**Background**

Small workshops and bench builders who make or rebuild circular saw benches often assemble the blade spindle from loose parts, and blade wobble and short bearing life follow. They need a ready-assembled saw arbor: a belt-driven spindle in its own bearing housing, which bolts to the bench and carries the blade. Motor, belts, blade, guards and bolts come from the bench builder. We expect to sell 3,000 a year.

**Goals**

- Take blades up to 315 mm with a 30 mm bore and plates 1.8 to 3.2 mm thick, changed from the blade side with hand tools.
- Turn the blade at 4,000 rpm, within 5 %, clockwise seen from the blade end. The motor gives up to 3 kW at 2,850 rpm through a pulley of 100 mm pitch diameter and two classical A-section V-belts.
- Keep runout of the face that locates the blade within 0.03 mm, and end play within 0.2 mm.
- Run 5,000 hours among sawdust, indoors, without greasing.

**Constraints**

- Bolt to existing flat frames with four M10 bolts, 85 mm apart along the shaft and 95 mm across.
- At most 280 mm long, 140 mm wide and 5.5 kg. Nothing may stand more than 45 mm above the shaft axis, to preserve depth of cut.
- Everything that turns, except the blade, clears the mounting plane by at least 2 mm.
- Carry 600 N of belt pull with 300 N across the shaft at the blade, in any directions, and a 20 N m stall without yielding or the blade slipping.
- Works cost below 55 euros.
- The maker is a small engineering works. Tooling money is limited to 10,000 euros, and one fitter assembles with hand tools and a 2-tonne hand press.

---

### What the saw does to the spindle

The worst case is belt pull and blade force in opposite directions. I place the bearing centres 108 mm apart, the belts' mean line 52.5 mm outside one and the blade about 43 mm outside the other.

- Pulley-side bearing: 600 × 160.5/108 + 300 × 43/108 = about 1,010 N.
- Blade-side bearing: 600 × 52.5/108 + 300 × 151/108 = about 710 N.
- Running torque: 3,000 W / 419 rad/s = 7.2 N m. The 20 N m stall therefore governs the key and the blade clamp.

### One rigid tube between belts and blade

The pulley hangs off one end of a housing and the blade off the other. The bearings' alignment then comes from one casting, not from the customer's frame.

| Question | Chosen | Alternative | Why it loses |
|---|---|---|---|
| Support | one cast tube with four feet | two standard pillow blocks for a 30 mm shaft | their bolts are about 121 mm apart, not 95, and the frame would set the alignment |
| | | welded tube and feet | needs a jig and welding, then the same stress relief and boring |
| Bearing span | 108 mm | 134 mm, using the full 280 mm length | belt reaction falls only from 892 to 835 N, for more iron |
| Bearing size | 6206, 30 mm bore | 6205, 25 mm bore | the shoulder behind a flange on a 22 mm seat shrinks from 3.4 to 0.9 mm wide |
| End location | two bearings set against each other | one fixed, one floating | whichever bearing is fixed needs a stop on its inner side too, out of reach behind a bearing already on the shaft |
| Inner flange | separate, pressed on | solid with the shaft | 80 mm bar instead of 40 mm: four times the steel |

### Bearings that enter from one end

Both bearings are pressed on the shaft first, against the ends of its 36 mm middle, and go in from the pulley end. The housing has one 62 mm bore for both seats, cut in one pass so that they line up. Between the seats it is eased to 62.4 mm to let the blade-side bearing through.

Thrust toward the blade ends at a shoulder in the housing. Thrust toward the pulley ends at a shim and a retaining ring. The fitter picks the shim, 1 to 2 mm thick, to leave 0.05 to 0.15 mm of end play. If the shaft runs 20 K warmer than the housing it grows 124 × 11×10⁻⁶ × 20 = 0.03 mm, so play remains.

The bearings are sealed and greased for life. At the blade end the casting also closes round the shaft, with a radial gap of about 0.5 mm over 5 mm. The pulley end relies on the bearing's own seal.

### Getting 4,000 rpm from the given motor

The pitch diameter must be 100 × 2,850/4,000 = 71 mm. An A groove 12.7 mm wide at the rim carries the pitch line about 2.8 mm down, so the pulley is 77 mm across.

A 6 mm key drives it. In a stall the key bears on the hub at 20,000/11/(15 × 2.5) = 48 MPa, which cast iron carries: even grade 150 yields in compression only near 200 MPa. Washer and nut sit in an 11 mm recess, so the shaft ends flush with the pulley instead of 11 mm beyond it. The hub is 20 mm long on a 19 mm seat, so the nut squeezes the hub and not the shaft's step.

### Holding the blade flat and centred

Both flanges are 78 mm across and relieved inside 48 mm, so two equal outer rings grip the plate. The inner flange carries a 30 mm pilot. A sliding fit would let the blade sit off centre, so this flange is a light press fit on a ground seat, against a ground shoulder.

The pilot is 3 mm long. At 1.6 mm, shorter than the thinnest plate, it could let the blade slip off while the nut is tightened, and the user's watching is not enough. The outer flange is dished 1.8 mm, so with the thinnest plate it still clears the pilot by 1.8 + 1.8 - 3 = 0.6 mm. Without a blade it rests on the pilot's end.

The blade nut is M22 × 1.5, left-hand: with this rotation, any cutting drag that reaches it tightens it. At 40 N m it clamps with 40/(0.17 × 0.022) = about 10,700 N. With friction of 0.12 at a mean radius of 31.5 mm, each rim holds about 40 N m, twice the stall.

A heavy-handed 90 N m gives about 24 kN. I estimate 360 MPa in the outer flange then, counting neither its hub, which lowers this, nor the corners of its flats, which raise it; to be tested. That is why the flanges are alloy steel, to be ordered quenched and tempered for a yield of about 650 MPa, while the shaft stays C45. The shaft's most stressed neck is behind the pulley nut: 50 N m gives 18.4 kN on a 13.7 mm neck, or 125 MPa, and about 150 MPa with half the torque twisting it.

The outer flange sits on two flats, 17 mm across, milled along the nose, thread included. If it were free to turn, a blade that slips in a very abrupt stop and runs on could drag it round and unscrew the left-hand nut. A 3 mm hub on its back leaves the flats 5.2 mm of seat with a 3.2 mm plate. The 40 N m of a slipping rim then presses their edges at 40,000/(2 × 5.2 × 7²/3) = about 235 MPa, where C45 yields at about 300 MPa; the 2 mm of seat without the hub would see about 610 MPa. The flats leave about 60 % of the thread's round, which 24 kN over 17 mm shears at about 50 MPa. They also keep cutting drag off the nut, so its tightness rests on the spanner.

A 10 mm hexagon socket in the nose holds the shaft while either nut is turned.

### Fitting under the table and over the frame

The axis is 42 mm above the soles. The 39 mm flange radius then leaves 3 mm below, and the same radius is the highest point above the axis. The feet are 120 mm from tip to tip. The tube's flank is 9 mm from each bolt centre, so the bolts need an open or ring spanner; a straight socket will not pass.

### Making 3,000 a year on 10,000 euros of tooling

| Piece | Material | Process | What it asks of the shape |
|---|---|---|---|
| Housing | cast iron, painted | sand cast with one core, stress relieved, milled, bored | parting upright through the axis, 1.2° draft on the feet, fillets |
| Shaft | steel C45 | turned from bar, keyseat and nose flats milled, socket broached, seats ground | centres at both ends, undercuts, thread reliefs |
| Pulley | cast iron | sand cast, turned, keyway broached | grooves and bore in one chucking, through keyway |
| Inner flange | 42CrMo4 | turned from bar, ground | flat back; bore, pilot and rim ground in one holding |
| Outer flange | 42CrMo4 | turned from bar, hole broached | hole with two flats straight through; dish and rim turned in one holding, centred on it |

Sand patterns spare the tooling money; metal dies for housing and pulley would not. The outer flange's hole takes a broach of its own, not yet priced. The cost aim also favours iron for the two bulky pieces and these catalogue parts: two 6206-2RS C3 bearings, DIN 472 ring, DIN 988 shim, DIN 6885 key, ISO 7089 washer, ISO 8675 locking thin nut and DIN 934 left-hand blade nut.

### Order of assembly

1. Press both bearings on the shaft by their inner rings.
2. Feed the shaft into the housing from the pulley end, nose first.
3. Push the pulley-side outer ring toward the blade, measure the gap, then fit shim and retaining ring.
4. Stand the shaft on its tail, so that the balls carry nothing, and press on the inner flange. Check its face and pilot.
5. Fit key, pulley, washer and pulley nut.
6. Fit outer flange and blade nut.

### Check against the brief

| Target | Verdict |
|---|---|
| 30 mm bore, plates 1.8 to 3.2 mm, blades to 315 mm | met; about 17 mm of thread engaged at both plate limits, and the blade runs 26 mm beyond the housing |
| Blade change from the blade side | met; 10 mm key and 32 mm spanner |
| 4,000 rpm ± 5 %, clockwise | met; about 3,990 rpm before belt slip, 3,910 with 2 % of it |
| 3 kW through two belts | to be tested; 71 mm is small for A belts and may shorten their life, and their power rating at this size must first be worked out from the belt maker's tables |
| Face runout 0.03 mm | to be tested; estimate 0.02 mm |
| End play 0.2 mm | met by shim choice; 0.15 mm at most |
| 5,000 h without greasing | fatigue life met: a 19.5 kN rating gives (19.5/1.01)³ × 10⁶/240,000 = about 30,000 h under radial load; grease life and seals to be tested |
| Four M10 bolts, 85 × 95 mm | met; 11 mm holes |
| 280 × 140 mm, 45 mm above axis | met; 254 × 120 mm, 39 mm |
| 2 mm over the mounting plane | met; 3 mm |
| 5.5 kg | met; 4.8 kg |
| 600 N and 300 N, 20 N m stall | shaft, key and blade grip met: 600 N × 52.5 mm bends the 29.4 mm undercut at the bearing's shoulder to 13 MPa, or 40 MPa with a threefold notch effect, where turning C45 endures over 200 MPa; the neck behind the pulley nut reaches about 150 MPa of the 300 MPa yield, the key bears at 48 MPa and each rim holds about 40 N m; the feet and the inner flange's grip on the shaft to be tested |
| Below 55 euros | not costed; served by iron castings, bar stock and catalogue parts |
| 10,000 euros of tooling | not shown; patterns, core box and broaches have to be priced |
| One fitter, 2-tonne press, 3,000 a year | press met: the flange's tightest fit, 0.031 mm, takes 0.12 × 133 MPa × 720 mm² = 11.5 kN of 19.6 kN; assembly has to be timed |

Some weak spots stay open, and two of them could throw a blade and need a trial before release. The first must show that blades stay on the 3 mm pilot while the nut is tightened. The second must show that the flats hold the outer flange, because a very abrupt stop can still slip the blade. After a heavy-handed 90 N m on the nut each rim drags with about 90 N m before it slips, which would press the flats' edges at about 530 MPa and dent them, since C45 yields at about 300 MPa. So before that trial the shaft needs a stronger steel, such as quenched and tempered 42CrMo4, or the flats more than 9.2 mm of seat. With a 3.2 mm plate the outer flange is centred on only about 5 mm of seat. Pressing swells the pilot, so it has to be measured after assembly.

design.py (build123d, millimetres) builds the pieces and their assembly, and ends with product, the parts list, where each made piece names the folder of its shop programs. Its other words: bodies: what moves as one, the first standing still; joins: how the copies of a body hold; joints: a tree, each at 0 in the pose drawn; after: joints that move first; holds_by: the pair that keeps a setting, or hand, or load; flexible: thin and springy; stops: copies that meet at the end of a range; order: each copy with the way it comes from, and how far; show: about six seconds of the product at work; stands: false if it is held, hung or bolted down; mounted: what a wall, door or bench holds; comes_out: pulls right out; part_of: the larger machine; carries: the load of its use; yearly: how many are made in a year; spec: the ratings, loads, sizes and flows of such a product; tolerances: datums, sizes and fits that matter, by piece.

FILE: design.py
"""Belt-driven circular saw arbor, size 206. The shaft lies along X, its blade end toward +X."""
from math import radians, tan

from build123d import *


# Bought parts
BEARING_BORE, BEARING_D, BEARING_W = 30, 62, 16  # ISO 15 size 6206
INNER_RING_D, RING_GAP = 40.2, 0.1  # balls, cage and seals count with the outer ring
BALL_D, BALL_CIRCLE_D, BALL_PLAY = 9.5, 46, 0.06
SEAL_D, SEAL_SINK = 54, 0.4  # a rubber seal in each face
SHIM_BORE, SHIM_D, SHIM_T = 50, 61.8, 1.2  # DIN 988 for a 62 bore, picked from 1 to 2 thick to set the end play
CLIP_T, CLIP_GROOVE_D, CLIP_GROOVE_W = 2, 65, 2.15  # DIN 472 for a 62 bore
CLIP_BORE, CLIP_OFFSET, CLIP_GAP, CLIP_LUG_D, CLIP_EYE_D, CLIP_LUG_ANGLE = 56, 1, 20, 7.3, 2.5, 20
KEY_W, KEY_H, KEY_L, KEYSEAT_DEPTH, KEYWAY_DEPTH = 6, 6, 18, 3.5, 2.8  # DIN 6885 AB
TAIL_THREAD, PULLEY_NUT_AF, PULLEY_NUT_H = 16, 24, 8  # ISO 8675 M16 x 1.5
WASHER_BORE, WASHER_D, WASHER_T = 17, 30, 3  # ISO 7089
NOSE_THREAD, BLADE_NUT_AF, BLADE_NUT_H = 22, 32, 18  # DIN 934 M22 x 1.5
PITCH = 1.5  # both threads

# Housing
HOUSING_L, BOSS_D, BOSS_L, WAIST_D, STEP_L = 140, 77, 26, 71, 3
BOLT_ALONG, BOLT_ACROSS, BOLT_HOLE_D = 85, 95, 11  # ISO 273 clearance for M10
FOOT_W, FOOT_SPAN, FOOT_CORNER_R, FOOT_EDGE_R = 26, 120, 2.5, 1
AXIS_H, FOOT_T, SADDLE_W = 42, 8, 54
CORE_D = 54  # the shoulder touches the outer ring only
PASSAGE_D, RAMP_L = 62.4, 2  # the bore is eased between its seats, to let the blade's bearing through
END_WALL_T, THROAT_D = 5, 31  # the blade end closes round the shaft against sawdust
DRAFT, CAST_R, SADDLE_R = 1.2, 3, 2
SEAM_W, SEAM_H = 1.2, 0.3  # left by the mould's parting
SHOULDER_X = 46  # each bearing's inner face, from the middle
END_PLAY = 0.1  # the bearings are set against each other, between the housing's shoulder and the circlip

# Pulley
PULLEY_D, PULLEY_W, PULLEY_GAP = 77, 31, 21
VEE_W, VEE_DEPTH, VEE_ANGLE, VEE_PITCH = 12.7, 12, 34, 15  # ISO 4183, classical section A
RECESS_D, RECESS_DEPTH = 40, WASHER_T + PULLEY_NUT_H  # takes washer, nut and socket

# Flanges
FLANGE_D, FLANGE_T, FLANGE_RIM_T, FLANGE_BACK_D, FLANGE_GAP = 78, 8, 5.5, 60, 18
RELIEF_D, RELIEF_FLOOR_D, RELIEF_DEPTH = 48, 32, 0.5  # dished, so that only the rims grip the blade
PILOT_D, PILOT_L = 29.97, 3  # saw bore 30, long enough to keep the blade on while the nut is tightened; it swells 0.01 on the shaft
NOSE_HOLE_D, DISH_DEPTH = 22.1, 1.8  # the outer flange slides on the shaft's seat; with the thinnest blade it clears the pilot
OUTER_T, HUB_D = 11, 40  # the outer flange with its hub, which lengthens its hold on the seat
NOSE_AF, NOSE_HOLE_AF = 17, 17.1  # two flats keep the outer flange from turning the nut

# Shaft
SHAFT_L, SHAFT_D, TIP_D, TIP_L = 254, 29.95, 19, 4  # the bearings slide over the exposed lengths
MIDDLE_D, JOURNAL_D, JOURNAL_L = 36, 30.01, 17  # journals 30 k5
PULLEY_BORE, PULLEY_SEAT_D = 22, 21.99  # 22 H7/h6
FLANGE_BORE, FLANGE_SEAT_D = 22, 22.03  # a light press fit, 22 H6/p5, both faces ground
PRESS_LIMITS = [-0.008, 0.001]  # k5 on the journals, p5 on the flange seat
PULLEY_SEAT_L, FLANGE_SEAT_L = 19, 18.5  # each ends short of what clamps it
UNDERCUT_W, UNDERCUT_DEPTH = 1.1, 0.3  # run-out of wheel and boring tool
NECK_W, NECK_DEPTH = 3, 1.15  # thread reliefs
CENTRE_D, CENTRE_ANGLE, CENTRE_DRILL_D, CENTRE_DRILL_L = 5.3, 60, 2.5, 5  # DIN 332 A centre in the tail
HEX_AF, HEX_DEPTH = 10, 12  # an ISO 2936 key in the nose holds the spindle while a nut is turned
HEX_MOUTH_D, HEX_DRILL_D, HEX_DRILL_L = 14, 10.2, 14  # its mouth is the other centre
LEAD_IN, CHAMFER, EDGE_BREAK, DRILL_ANGLE = 1, 0.5, 0.3, 118

# Places along the axis, from the middle of the housing
PULLEY_X = -HOUSING_L / 2 - PULLEY_GAP
FLANGE_X = HOUSING_L / 2 + FLANGE_GAP
BLADE_X = FLANGE_X + FLANGE_T
REST_X = BLADE_X + PILOT_L - DISH_DEPTH  # without a blade the outer flange rests on the pilot
FLATS_X = BLADE_X + PILOT_L - EDGE_BREAK
TAIL_X = PULLEY_X - PULLEY_W
TIP_X = TAIL_X + SHAFT_L
TAIL_NECK_X = PULLEY_X - PULLEY_SEAT_L
NOSE_NECK_X = FLANGE_X + FLANGE_SEAT_L
KEY_X = PULLEY_X - CHAMFER - KEY_L / 2
KEYSEAT_Z = PULLEY_BORE / 2 - KEYSEAT_DEPTH
BEARING_X = SHOULDER_X + BEARING_W
CLIP_X = -BEARING_X - SHIM_T
CLIP_GROOVE_X = CLIP_X - CLIP_T - END_PLAY
SIDES = (1, -1)  # blade end and pulley end
SLOPE = tan(radians(DRAFT))
VEE_ROOT_W = VEE_W - 2 * VEE_DEPTH * tan(radians(VEE_ANGLE / 2))


def cone_depth(d, angle):
    return d / 2 / tan(radians(angle / 2))


def rod(d, x0, x1):
    """A cylinder on the axis between two places."""
    return Solid.make_cylinder(d / 2, abs(x1 - x0), Plane.YZ.offset(min(x0, x1)))


def rims(part, *places):
    """The round edges at each (diameter, x)."""
    return [edge for edge in part.edges().filter_by(GeomType.CIRCLE) for d, x in places
            if abs(2 * edge.radius - d) < 1e-3 and abs(edge.arc_center.X - x) < 1e-3]


def foot_outline():
    """A pair of feet from above, drafted both ways from the parting."""
    with BuildSketch() as outline:
        Polygon((0, 0), (FOOT_W / 2 + SLOPE * FOOT_SPAN / 2, 0), (FOOT_W / 2, FOOT_SPAN / 2), (0, FOOT_SPAN / 2), align=None)
        mirror(about=Plane.YZ)
        mirror(about=Plane.XZ)
        fillet([v for v in outline.vertices() if abs(v.Y) > 1 and abs(v.X) > 1], FOOT_CORNER_R)
    return outline.sketch


def foot_pair():
    """Two feet and the saddle that joins them to the tube; the soles lie on z = 0."""
    outline = foot_outline()
    root_t = FOOT_T + SLOPE * (FOOT_SPAN - SADDLE_W) / 2
    with BuildPart() as feet:
        with BuildSketch(Plane.YZ) as section:
            Polygon((0, 0), (FOOT_SPAN / 2, 0), (FOOT_SPAN / 2, FOOT_T), (SADDLE_W / 2, root_t),
                    (SADDLE_W / 2, AXIS_H), (0, AXIS_H), align=None)
            fillet(section.vertices().sort_by_distance((SADDLE_W / 2, root_t))[0], CAST_R)
            mirror(about=Plane.YZ)
        extrude(amount=FOOT_W, both=True)
        extrude(outline, AXIS_H, dir=(0, 0, 1), mode=Mode.INTERSECT)
        fillet([e for e in feet.edges() if FOOT_T - 0.01 < e.center().Z < AXIS_H - 0.01 and abs(e.center().Y) > 1], FOOT_EDGE_R)
    return feet.part


def housing_body():
    """The outside of the casting."""
    feet = foot_pair()
    end, step = HOUSING_L / 2, HOUSING_L / 2 - BOSS_L
    half = [(step - STEP_L, WAIST_D / 2), (step, BOSS_D / 2), (end, BOSS_D / 2)]
    crest = [(-x, r) for x, r in reversed(half)] + half
    with BuildPart() as body:
        with BuildSketch() as section:
            Polygon((-end, 0), (end, 0), *reversed(crest), align=None)
            fillet(section.vertices().filter_by_position(Axis.X, -step, step), CAST_R)
        revolve(axis=Axis.X)
        with Locations((-BOLT_ALONG / 2, 0, -AXIS_H), (BOLT_ALONG / 2, 0, -AXIS_H)):
            add(feet)
        fillet(body.edges(Select.NEW), SADDLE_R)
        for x, r in crest:  # the seam
            with BuildSketch(Plane.YZ.offset(x)):
                Polygon((-2 * SEAM_W, r - 3 * SEAM_H), (2 * SEAM_W, r - 3 * SEAM_H), (0, r + SEAM_H), align=None)
        loft(ruled=True)
    return body.part


def make_housing():
    body = housing_body()
    end, seat = HOUSING_L / 2, SHOULDER_X - RAMP_L
    with BuildPart() as housing:
        add(body)
        add(rod(CORE_D, -end, end - END_WALL_T), mode=Mode.SUBTRACT)
        fillet(rims(housing, (CORE_D, end - END_WALL_T)), CAST_R)
        add(rod(THROAT_D, 0, end), mode=Mode.SUBTRACT)
        add(rod(BEARING_D, -end, BEARING_X), mode=Mode.SUBTRACT)  # one bore for both seats, 62 H7
        for d, x in ((BEARING_D + 2 * UNDERCUT_DEPTH, BEARING_X - CLIP_GROOVE_W), (CLIP_GROOVE_D, CLIP_GROOVE_X)):
            add(rod(d, x, x + CLIP_GROOVE_W), mode=Mode.SUBTRACT)  # undercut and circlip groove
        chamfer(rims(housing, (BEARING_D, -end)), CHAMFER)
        chamfer(rims(housing, (THROAT_D, end)), EDGE_BREAK)
        with BuildSketch():  # the passage, and the broken edges of the ends
            Polygon((0, 0), (seat, 0), (seat, BEARING_D / 2), (seat - RAMP_L, PASSAGE_D / 2), (0, PASSAGE_D / 2), align=None)
            Polygon((end, BOSS_D / 2 - CHAMFER), (end, BOSS_D / 2 + CHAMFER), (end - 2 * CHAMFER, BOSS_D / 2 + CHAMFER), align=None)
            mirror(about=Plane.YZ)
        revolve(axis=Axis.X, mode=Mode.SUBTRACT)
        with Locations((0, 0, -AXIS_H)), GridLocations(BOLT_ALONG, BOLT_ACROSS, 2, 2):
            Hole(BOLT_HOLE_D / 2)
    return housing.part


def centre_hole(end, side, mouth_d, drill_d, depth):
    """Half the section of a drilled hole with a centre's cone at its mouth."""
    section = [(0, 0), (0, mouth_d / 2), (cone_depth(mouth_d - drill_d, CENTRE_ANGLE), drill_d / 2),
               (depth, drill_d / 2), (depth + cone_depth(drill_d, DRILL_ANGLE), 0)]
    return [(end - side * x, r) for x, r in section[::side]]


def make_shaft():
    journal_end = SHOULDER_X + JOURNAL_L
    with BuildPart() as shaft:
        for step in ((TAIL_THREAD, TAIL_X, TAIL_NECK_X), (PULLEY_SEAT_D, TAIL_NECK_X, PULLEY_X),
                     (SHAFT_D, PULLEY_X, FLANGE_X), (JOURNAL_D, -journal_end, journal_end), (MIDDLE_D, -SHOULDER_X, SHOULDER_X),
                     (FLANGE_SEAT_D, FLANGE_X, NOSE_NECK_X), (NOSE_THREAD, NOSE_NECK_X, TIP_X - TIP_L), (TIP_D, TIP_X - TIP_L, TIP_X)):
            add(rod(*step))
        chamfer(rims(shaft, (TAIL_THREAD, TAIL_X), (NOSE_THREAD, TIP_X - TIP_L)), LEAD_IN)
        chamfer(rims(shaft, (MIDDLE_D, -SHOULDER_X), (MIDDLE_D, SHOULDER_X), (TIP_D, TIP_X)), CHAMFER)
        with BuildSketch():
            for side, thread, neck, seat, shoulder in ((-1, TAIL_THREAD, TAIL_NECK_X, PULLEY_SEAT_D, PULLEY_X),
                                                       (1, NOSE_THREAD, NOSE_NECK_X, FLANGE_SEAT_D, FLANGE_X)):
                with Locations((neck + side * NECK_W / 2, thread / 2)):
                    Rectangle(NECK_W, 2 * NECK_DEPTH)
                with Locations((shoulder + side * UNDERCUT_W / 2, seat / 2), (side * (SHOULDER_X + UNDERCUT_W / 2), JOURNAL_D / 2)):
                    Rectangle(UNDERCUT_W, 2 * UNDERCUT_DEPTH)
            Polygon(*centre_hole(TAIL_X, -1, CENTRE_D, CENTRE_DRILL_D, CENTRE_DRILL_L), align=None)
            Polygon(*centre_hole(TIP_X, 1, HEX_MOUTH_D, HEX_DRILL_D, HEX_DRILL_L), align=None)
        revolve(axis=Axis.X, mode=Mode.SUBTRACT)
        chamfer(rims(shaft, (PULLEY_SEAT_D, TAIL_NECK_X), (SHAFT_D, PULLEY_X), (SHAFT_D, FLANGE_X), (FLANGE_SEAT_D, NOSE_NECK_X)), EDGE_BREAK)
        with BuildSketch(Plane.YZ.offset(TIP_X)):
            RegularPolygon(HEX_AF / 2, 6, major_radius=False)
        extrude(amount=-HEX_DEPTH, mode=Mode.SUBTRACT)
        with BuildSketch(Plane.YZ.offset(FLATS_X)), GridLocations(0, NOSE_AF + NOSE_THREAD, 1, 2):  # two flats along the nose
            Rectangle(2 * NOSE_THREAD, NOSE_THREAD)
        extrude(amount=SHAFT_L, mode=Mode.SUBTRACT)
        with BuildSketch(Plane.XY.offset(KEYSEAT_Z)), Locations((KEY_X - (CHAMFER + NECK_W) / 2, 0)):  # keyseat, open to the relief
            SlotOverall(KEY_L + CHAMFER + NECK_W, KEY_W)
        extrude(amount=KEY_H, mode=Mode.SUBTRACT)
    return shaft.part


def make_pulley():
    """The recessed face lies on x = 0."""
    with BuildPart() as pulley:
        add(rod(PULLEY_D, 0, PULLEY_W))
        with BuildSketch(), Locations((PULLEY_W / 2, (PULLEY_D - VEE_DEPTH) / 2)), GridLocations(VEE_PITCH, 0, 2, 1):
            Trapezoid(VEE_W, VEE_DEPTH, 90 - VEE_ANGLE / 2, rotation=180)
        revolve(axis=Axis.X, mode=Mode.SUBTRACT)
        add(rod(PULLEY_BORE, 0, PULLEY_W), mode=Mode.SUBTRACT)
        add(rod(RECESS_D, 0, RECESS_DEPTH), mode=Mode.SUBTRACT)
        chamfer(pulley.edges().filter_by(GeomType.CIRCLE).group_by(SortBy.RADIUS)[-1], EDGE_BREAK)
        chamfer(rims(pulley, (RECESS_D, 0), (PULLEY_BORE, RECESS_DEPTH), (PULLEY_BORE, PULLEY_W)), EDGE_BREAK)
        Box(PULLEY_W, PULLEY_BORE / 2 + KEYWAY_DEPTH, KEY_W, align=(Align.MIN, Align.MIN, Align.CENTER), mode=Mode.SUBTRACT)
    return pulley.part


def flange_disc(side, relief):
    """A relieved disc with its gripping rim on x = 0 and its bevelled back toward the given side."""
    section = [(relief, 0), (relief, RELIEF_FLOOR_D / 2), (0, RELIEF_D / 2), (0, FLANGE_D / 2),
               (FLANGE_RIM_T, FLANGE_D / 2), (FLANGE_T, FLANGE_BACK_D / 2), (FLANGE_T, 0)]
    with BuildPart() as disc:
        with BuildSketch():
            Polygon(*[(side * x, r) for x, r in section], align=None)
        revolve(axis=Axis.X)
        chamfer(rims(disc, (FLANGE_D, 0)), EDGE_BREAK)
    return disc.part


def make_inner_flange():
    disc = flange_disc(-1, RELIEF_DEPTH)
    with BuildPart() as flange:
        add(disc)
        add(rod(PILOT_D, -RELIEF_DEPTH, PILOT_L))
        add(rod(FLANGE_BORE, -FLANGE_T, PILOT_L), mode=Mode.SUBTRACT)
        chamfer(rims(flange, (PILOT_D, PILOT_L), (FLANGE_BORE, PILOT_L), (FLANGE_BORE, -FLANGE_T)), EDGE_BREAK)
    return flange.part


def make_outer_flange():
    disc = flange_disc(1, DISH_DEPTH)
    with BuildPart() as flange:
        add(disc)
        add(rod(HUB_D, FLANGE_T, OUTER_T))
        add(rod(NOSE_HOLE_D, 0, OUTER_T), mode=Mode.SUBTRACT)
        chamfer(rims(flange, (NOSE_HOLE_D, DISH_DEPTH), (NOSE_HOLE_D, OUTER_T), (HUB_D, OUTER_T)), EDGE_BREAK)
        with BuildSketch(Plane.YZ.offset(DISH_DEPTH)), GridLocations(0, NOSE_HOLE_D, 1, 2):  # the hole's flats, rooted in the disc
            Rectangle(RELIEF_FLOOR_D / 2, NOSE_HOLE_D - NOSE_HOLE_AF)
        extrude(amount=OUTER_T - DISH_DEPTH)
    return flange.part


def ring(bore, d, width):
    with BuildPart() as plain:
        with BuildSketch():
            Circle(d / 2)
            Circle(bore / 2, mode=Mode.SUBTRACT)
        extrude(amount=width)
    return plain.part


def hex_nut(thread, across_flats, height):
    with BuildPart() as nut:
        with BuildSketch():
            hexagon = RegularPolygon(across_flats / 2, 6, major_radius=False)
        extrude(amount=height)
        face_r, corner_r = 0.475 * across_flats, hexagon.radius + 0.1
        drop = (corner_r - face_r) * tan(radians(30))
        with BuildSketch(Plane.XZ):
            Polygon((thread / 2, 0), (face_r, 0), (corner_r, drop), (corner_r, height - drop), (face_r, height), (thread / 2, height), align=None)
        revolve(axis=Axis.Z, mode=Mode.INTERSECT)
    return nut.part


def make_bearing_inner():
    plain = ring(BEARING_BORE, INNER_RING_D, BEARING_W)
    with BuildPart() as grooved:
        add(plain)
        with Locations((0, 0, BEARING_W / 2)):
            Torus(BALL_CIRCLE_D / 2, (BALL_D + BALL_PLAY) / 2, mode=Mode.SUBTRACT)
    return grooved.part


def make_bearing_outer():
    plain = ring(INNER_RING_D + 2 * RING_GAP, BEARING_D, BEARING_W)
    with BuildPart() as sealed:
        add(plain)
        with Locations((0, 0, 0), (0, 0, BEARING_W)):
            Cylinder(SEAL_D / 2, 2 * SEAL_SINK, mode=Mode.SUBTRACT)
        with Locations((0, 0, BEARING_W / 2)):
            Torus(BALL_CIRCLE_D / 2, BALL_D / 2)
    return sealed.part


def make_shim():
    return ring(SHIM_BORE, SHIM_D, SHIM_T)


def make_pulley_washer():
    return ring(WASHER_BORE, WASHER_D, WASHER_T)


def make_pulley_nut():
    return hex_nut(TAIL_THREAD, PULLEY_NUT_AF, PULLEY_NUT_H)


def make_blade_nut():
    return hex_nut(NOSE_THREAD, BLADE_NUT_AF, BLADE_NUT_H)


def make_circlip():
    """As it sits in its groove."""
    with BuildPart() as clip:
        with BuildSketch():
            Circle(CLIP_GROOVE_D / 2)
            with Locations((CLIP_OFFSET, 0)):
                Circle(CLIP_BORE / 2, mode=Mode.SUBTRACT)
            Rectangle(CLIP_GROOVE_D, CLIP_GAP, align=(Align.MIN, Align.CENTER), mode=Mode.SUBTRACT)
            with PolarLocations((CLIP_GROOVE_D - CLIP_LUG_D) / 2 - RING_GAP, 2, -CLIP_LUG_ANGLE, 4 * CLIP_LUG_ANGLE):
                Circle(CLIP_LUG_D / 2)
                Circle(CLIP_EYE_D / 2, mode=Mode.SUBTRACT)
        extrude(amount=CLIP_T)
    return clip.part


def make_key():
    with BuildPart() as key:
        with BuildSketch():
            SlotOverall(KEY_L, KEY_W)
            Rectangle(KEY_L / 2, KEY_W, align=(Align.MAX, Align.CENTER))
        extrude(amount=KEY_H)
    return key.part


def on_axis(x, side=1):
    """Lays a bought part, built along Z, on the shaft's axis."""
    return Location((x, 0, AXIS_H), (0, 90 * side, 0))


if __name__ == "__main__":
    bearing_inner, bearing_outer = make_bearing_inner(), make_bearing_outer()
    assembly = Compound(children=[
        Location((0, 0, AXIS_H)) * make_housing(),  # Housing-1
        Location((0, 0, AXIS_H)) * make_shaft(),  # Shaft-1
        *[on_axis(side * SHOULDER_X, side) * bearing_inner for side in SIDES],  # Bearing inner ring
        *[on_axis(side * SHOULDER_X, side) * bearing_outer for side in SIDES],  # Bearing outer ring
        on_axis(-BEARING_X, -1) * make_shim(),  # Shim-1
        on_axis(CLIP_X, -1) * make_circlip(),  # Circlip-1
        Location((KEY_X, 0, AXIS_H + KEYSEAT_Z)) * make_key(),  # Key-1
        Location((TAIL_X, 0, AXIS_H), (90, 0, 0)) * make_pulley(),  # Pulley-1
        on_axis(TAIL_X + RECESS_DEPTH, -1) * make_pulley_washer(),  # Pulley washer-1
        on_axis(TAIL_X + PULLEY_NUT_H, -1) * make_pulley_nut(),  # Pulley nut-1
        Location((BLADE_X, 0, AXIS_H)) * make_inner_flange(),  # Inner flange-1
        Location((REST_X, 0, AXIS_H)) * make_outer_flange(),  # Outer flange-1
        on_axis(REST_X + OUTER_T) * make_blade_nut(),  # Blade nut-1
    ])

NUT_TRAVEL = TIP_X - TIP_L - REST_X - OUTER_T
BEARING = {"bought": "BEARING 6206-2RS C3", "material": "bearing steel 100Cr6", "finish": "steel"}  # sealed, greased for life
product = {
    "name": "Circular saw arbor 206",
    "yearly": 3000,
    "part_of": "circular saw bench",
    "stands": False,
    "mounted": ["Housing-1"],
    "pieces": {
        "Housing": {"folder": "housing", "material": "cast iron", "finish": "#b04a3c paint"},
        "Shaft": {"folder": "shaft", "material": "steel C45", "finish": "bright steel", "threads": [
            {"male": True, "d": TAIL_THREAD, "pitch": PITCH, "from": [TAIL_X, 0, 0], "to": [TAIL_NECK_X - NECK_W, 0, 0]},
            {"male": True, "d": NOSE_THREAD, "pitch": PITCH, "left": True, "from": [NOSE_NECK_X + NECK_W, 0, 0], "to": [TIP_X - TIP_L, 0, 0]}]},
        "Pulley": {"folder": "pulley", "material": "cast iron", "finish": "cast iron"},
        "Inner flange": {"folder": "inner_flange", "material": "alloy steel 42CrMo4", "finish": "bright steel"},
        "Outer flange": {"folder": "outer_flange", "material": "alloy steel 42CrMo4", "finish": "bright steel"},
        "Bearing inner ring": BEARING,
        "Bearing outer ring": BEARING,
        "Shim": {"bought": f"shim ring DIN 988 {SHIM_BORE} x {BEARING_D} x {SHIM_T}", "material": "steel DC01", "finish": "steel"},
        "Circlip": {"bought": "internal circlip DIN 472 62 x 2", "material": "spring steel", "finish": "blackened steel", "flexible": True},
        "Key": {"bought": f"parallel key DIN 6885 AB {KEY_W} x {KEY_H} x {KEY_L}", "material": "steel C45", "finish": "steel"},
        "Pulley washer": {"bought": f"ISO7089 M{TAIL_THREAD}"},
        "Pulley nut": {"bought": "thin nut ISO 8675 M16x1.5 with locking patch", "material": "steel C45", "finish": "zinc steel", "threads": [
            {"male": False, "d": TAIL_THREAD, "pitch": PITCH, "from": [0, 0, 0], "to": [0, 0, PULLEY_NUT_H]}]},
        "Blade nut": {"bought": "hexagon nut DIN 934 M22x1.5 left-hand", "material": "steel C45", "finish": "blackened steel", "threads": [
            {"male": False, "d": NOSE_THREAD, "pitch": PITCH, "left": True, "from": [0, 0, 0], "to": [0, 0, BLADE_NUT_H]}]},
    },
    "bodies": {
        "housing": ["Housing-1"],  # with outer rings, shim and circlip
        "spindle": ["Shaft-1", "Bearing inner ring-1", "Bearing inner ring-2", "Key-1", "Pulley-1", "Pulley washer-1", "Pulley nut-1",
                    "Inner flange-1"],
        "outer flange": ["Outer flange-1"],
        "blade nut": ["Blade nut-1"],
    },
    "joins": [["Bearing inner ring-1", "Shaft-1", "press"], ["Bearing inner ring-2", "Shaft-1", "press"],
              ["Inner flange-1", "Shaft-1", "press"]],
    "joints": [
        {"name": "spin", "type": "hinge", "on": "housing", "moves": "spindle", "at": [0, 0, AXIS_H], "axis": [1, 0, 0]},
        {"name": "nut", "type": "screw", "on": "spindle", "moves": "blade nut", "at": [REST_X + OUTER_T, 0, AXIS_H], "axis": [1, 0, 0],
         "pitch": -PITCH, "range": [-360 * NUT_TRAVEL / PITCH, 0], "comes_out": True},
        # the nose's flats let the outer flange slide but not turn
        {"name": "flange", "type": "slide", "on": "spindle", "moves": "outer flange", "at": [REST_X, 0, AXIS_H], "axis": [1, 0, 0],
         "range": [0, NUT_TRAVEL], "after": {"nut": -360 * NUT_TRAVEL / PITCH}, "comes_out": True, "holds_by": ["Blade nut-1", "Outer flange-1"]},
    ],
    "stops": [{"joint": "nut", "at": 0, "between": ["Blade nut-1", "Outer flange-1"]},
              {"joint": "flange", "at": 0, "between": ["Outer flange-1", "Inner flange-1"]}],
    "order": [
        {"put": ["Housing-1"]},
        {"group": "spindle", "steps": [
            {"put": ["Shaft-1"]},
            {"put": ["Bearing inner ring-1", "Bearing outer ring-1"], "from": [1, 0, 0], "travel": 90},
            {"put": ["Bearing inner ring-2", "Bearing outer ring-2"], "from": [-1, 0, 0], "travel": 80}]},
        {"put": ["@spindle"], "from": [-1, 0, 0], "travel": 205},
        {"put": ["Shim-1"], "from": [-1, 0, 0], "travel": 70},
        {"put": ["Circlip-1"], "from": [-1, 0, 0], "travel": 70},
        {"put": ["Inner flange-1"], "from": [1, 0, 0], "travel": 50},  # the shaft stands on its tail, so the balls carry nothing
        {"put": ["Key-1"], "from": [0, 0, 1], "travel": 40},
        {"put": ["Pulley-1"], "from": [-1, 0, 0], "travel": 40},
        {"put": ["Pulley washer-1"], "from": [-1, 0, 0], "travel": 20},
        {"put": ["Pulley nut-1"], "from": [-1, 0, 0], "travel": 20},
        {"put": ["Outer flange-1"], "from": [1, 0, 0], "travel": 40},
        {"put": ["Blade nut-1"], "from": [1, 0, 0], "travel": 30},
    ],
    "show": [
        {"move": {"nut": -360 * 8}, "seconds": 1.2},
        {"move": {"flange": 8 * PITCH}, "seconds": 0.6},
        {"move": {"flange": 0}, "seconds": 0.6},
        {"move": {"nut": 0}, "seconds": 1.2},
        {"move": {"spin": -1080}, "seconds": 3, "steady": True},
    ],
    "tolerances": {
        "Shaft": {"datums": [[PULLEY_X, 0, -(PULLEY_SEAT_D + SHAFT_D) / 4], [SHOULDER_X + JOURNAL_L / 2, 0, JOURNAL_D / 2], [KEY_X, 0, KEYSEAT_Z]],
                  "features": [*[{"at": [side * (SHOULDER_X + JOURNAL_L / 2), 0, JOURNAL_D / 2], "size": PRESS_LIMITS} for side in SIDES],
                               {"at": [FLANGE_X + FLANGE_SEAT_L / 2, 0, FLANGE_SEAT_D / 2], "size": PRESS_LIMITS}]},
        "Inner flange": {"features": [{"at": [-FLANGE_T / 2, 0, 0], "d": FLANGE_BORE, "size": "H6"},
                                      {"at": [PILOT_L / 2, 0, 0], "d": PILOT_D, "size": "h6"}]},
    },
    "carries": [{"on": ["Pulley-1"], "newtons": 600}],
    "spec": {
        "size": [SHAFT_L, FOOT_SPAN, AXIS_H + FLANGE_D / 2],
        "grams": 4800,
        "mates": [["Inner flange-1", "saw arbor 30", [BLADE_X, 0, AXIS_H], [1, 0, 0]],
                  *[["Shaft-1", "shaft seat 6206", [side * SHOULDER_X, 0, AXIS_H], [side, 0, 0]] for side in SIDES],
                  *[["Housing-1", "housing seat 6206", [x, 0, AXIS_H], [-1, 0, 0]] for x in (BEARING_X, -SHOULDER_X)],
                  ["Shaft-1", "keyed shaft 22", [KEY_X, 0, AXIS_H], [-1, 0, 0]], ["Pulley-1", "keyed hub 22"]],
        # N mm, 3 kW at 4,000 rpm; the bench's motor drives through two belts, and the blade turns with the shaft
        "work": [{"drive": "spin", "by": "motor", "out": "spin", "travel": 360, "newtons": 6500, "rated": 7200}],
        "loads": [{"joint": "spin", "newton_metres": 20}, {"joint": "nut", "newton_metres": 40},
                  {"on": "Pulley-1", "newtons": 600, "way": [0, 1, 0]},
                  {"on": "Inner flange-1", "newtons": 300, "way": [0, -1, 0]}],
    },
}
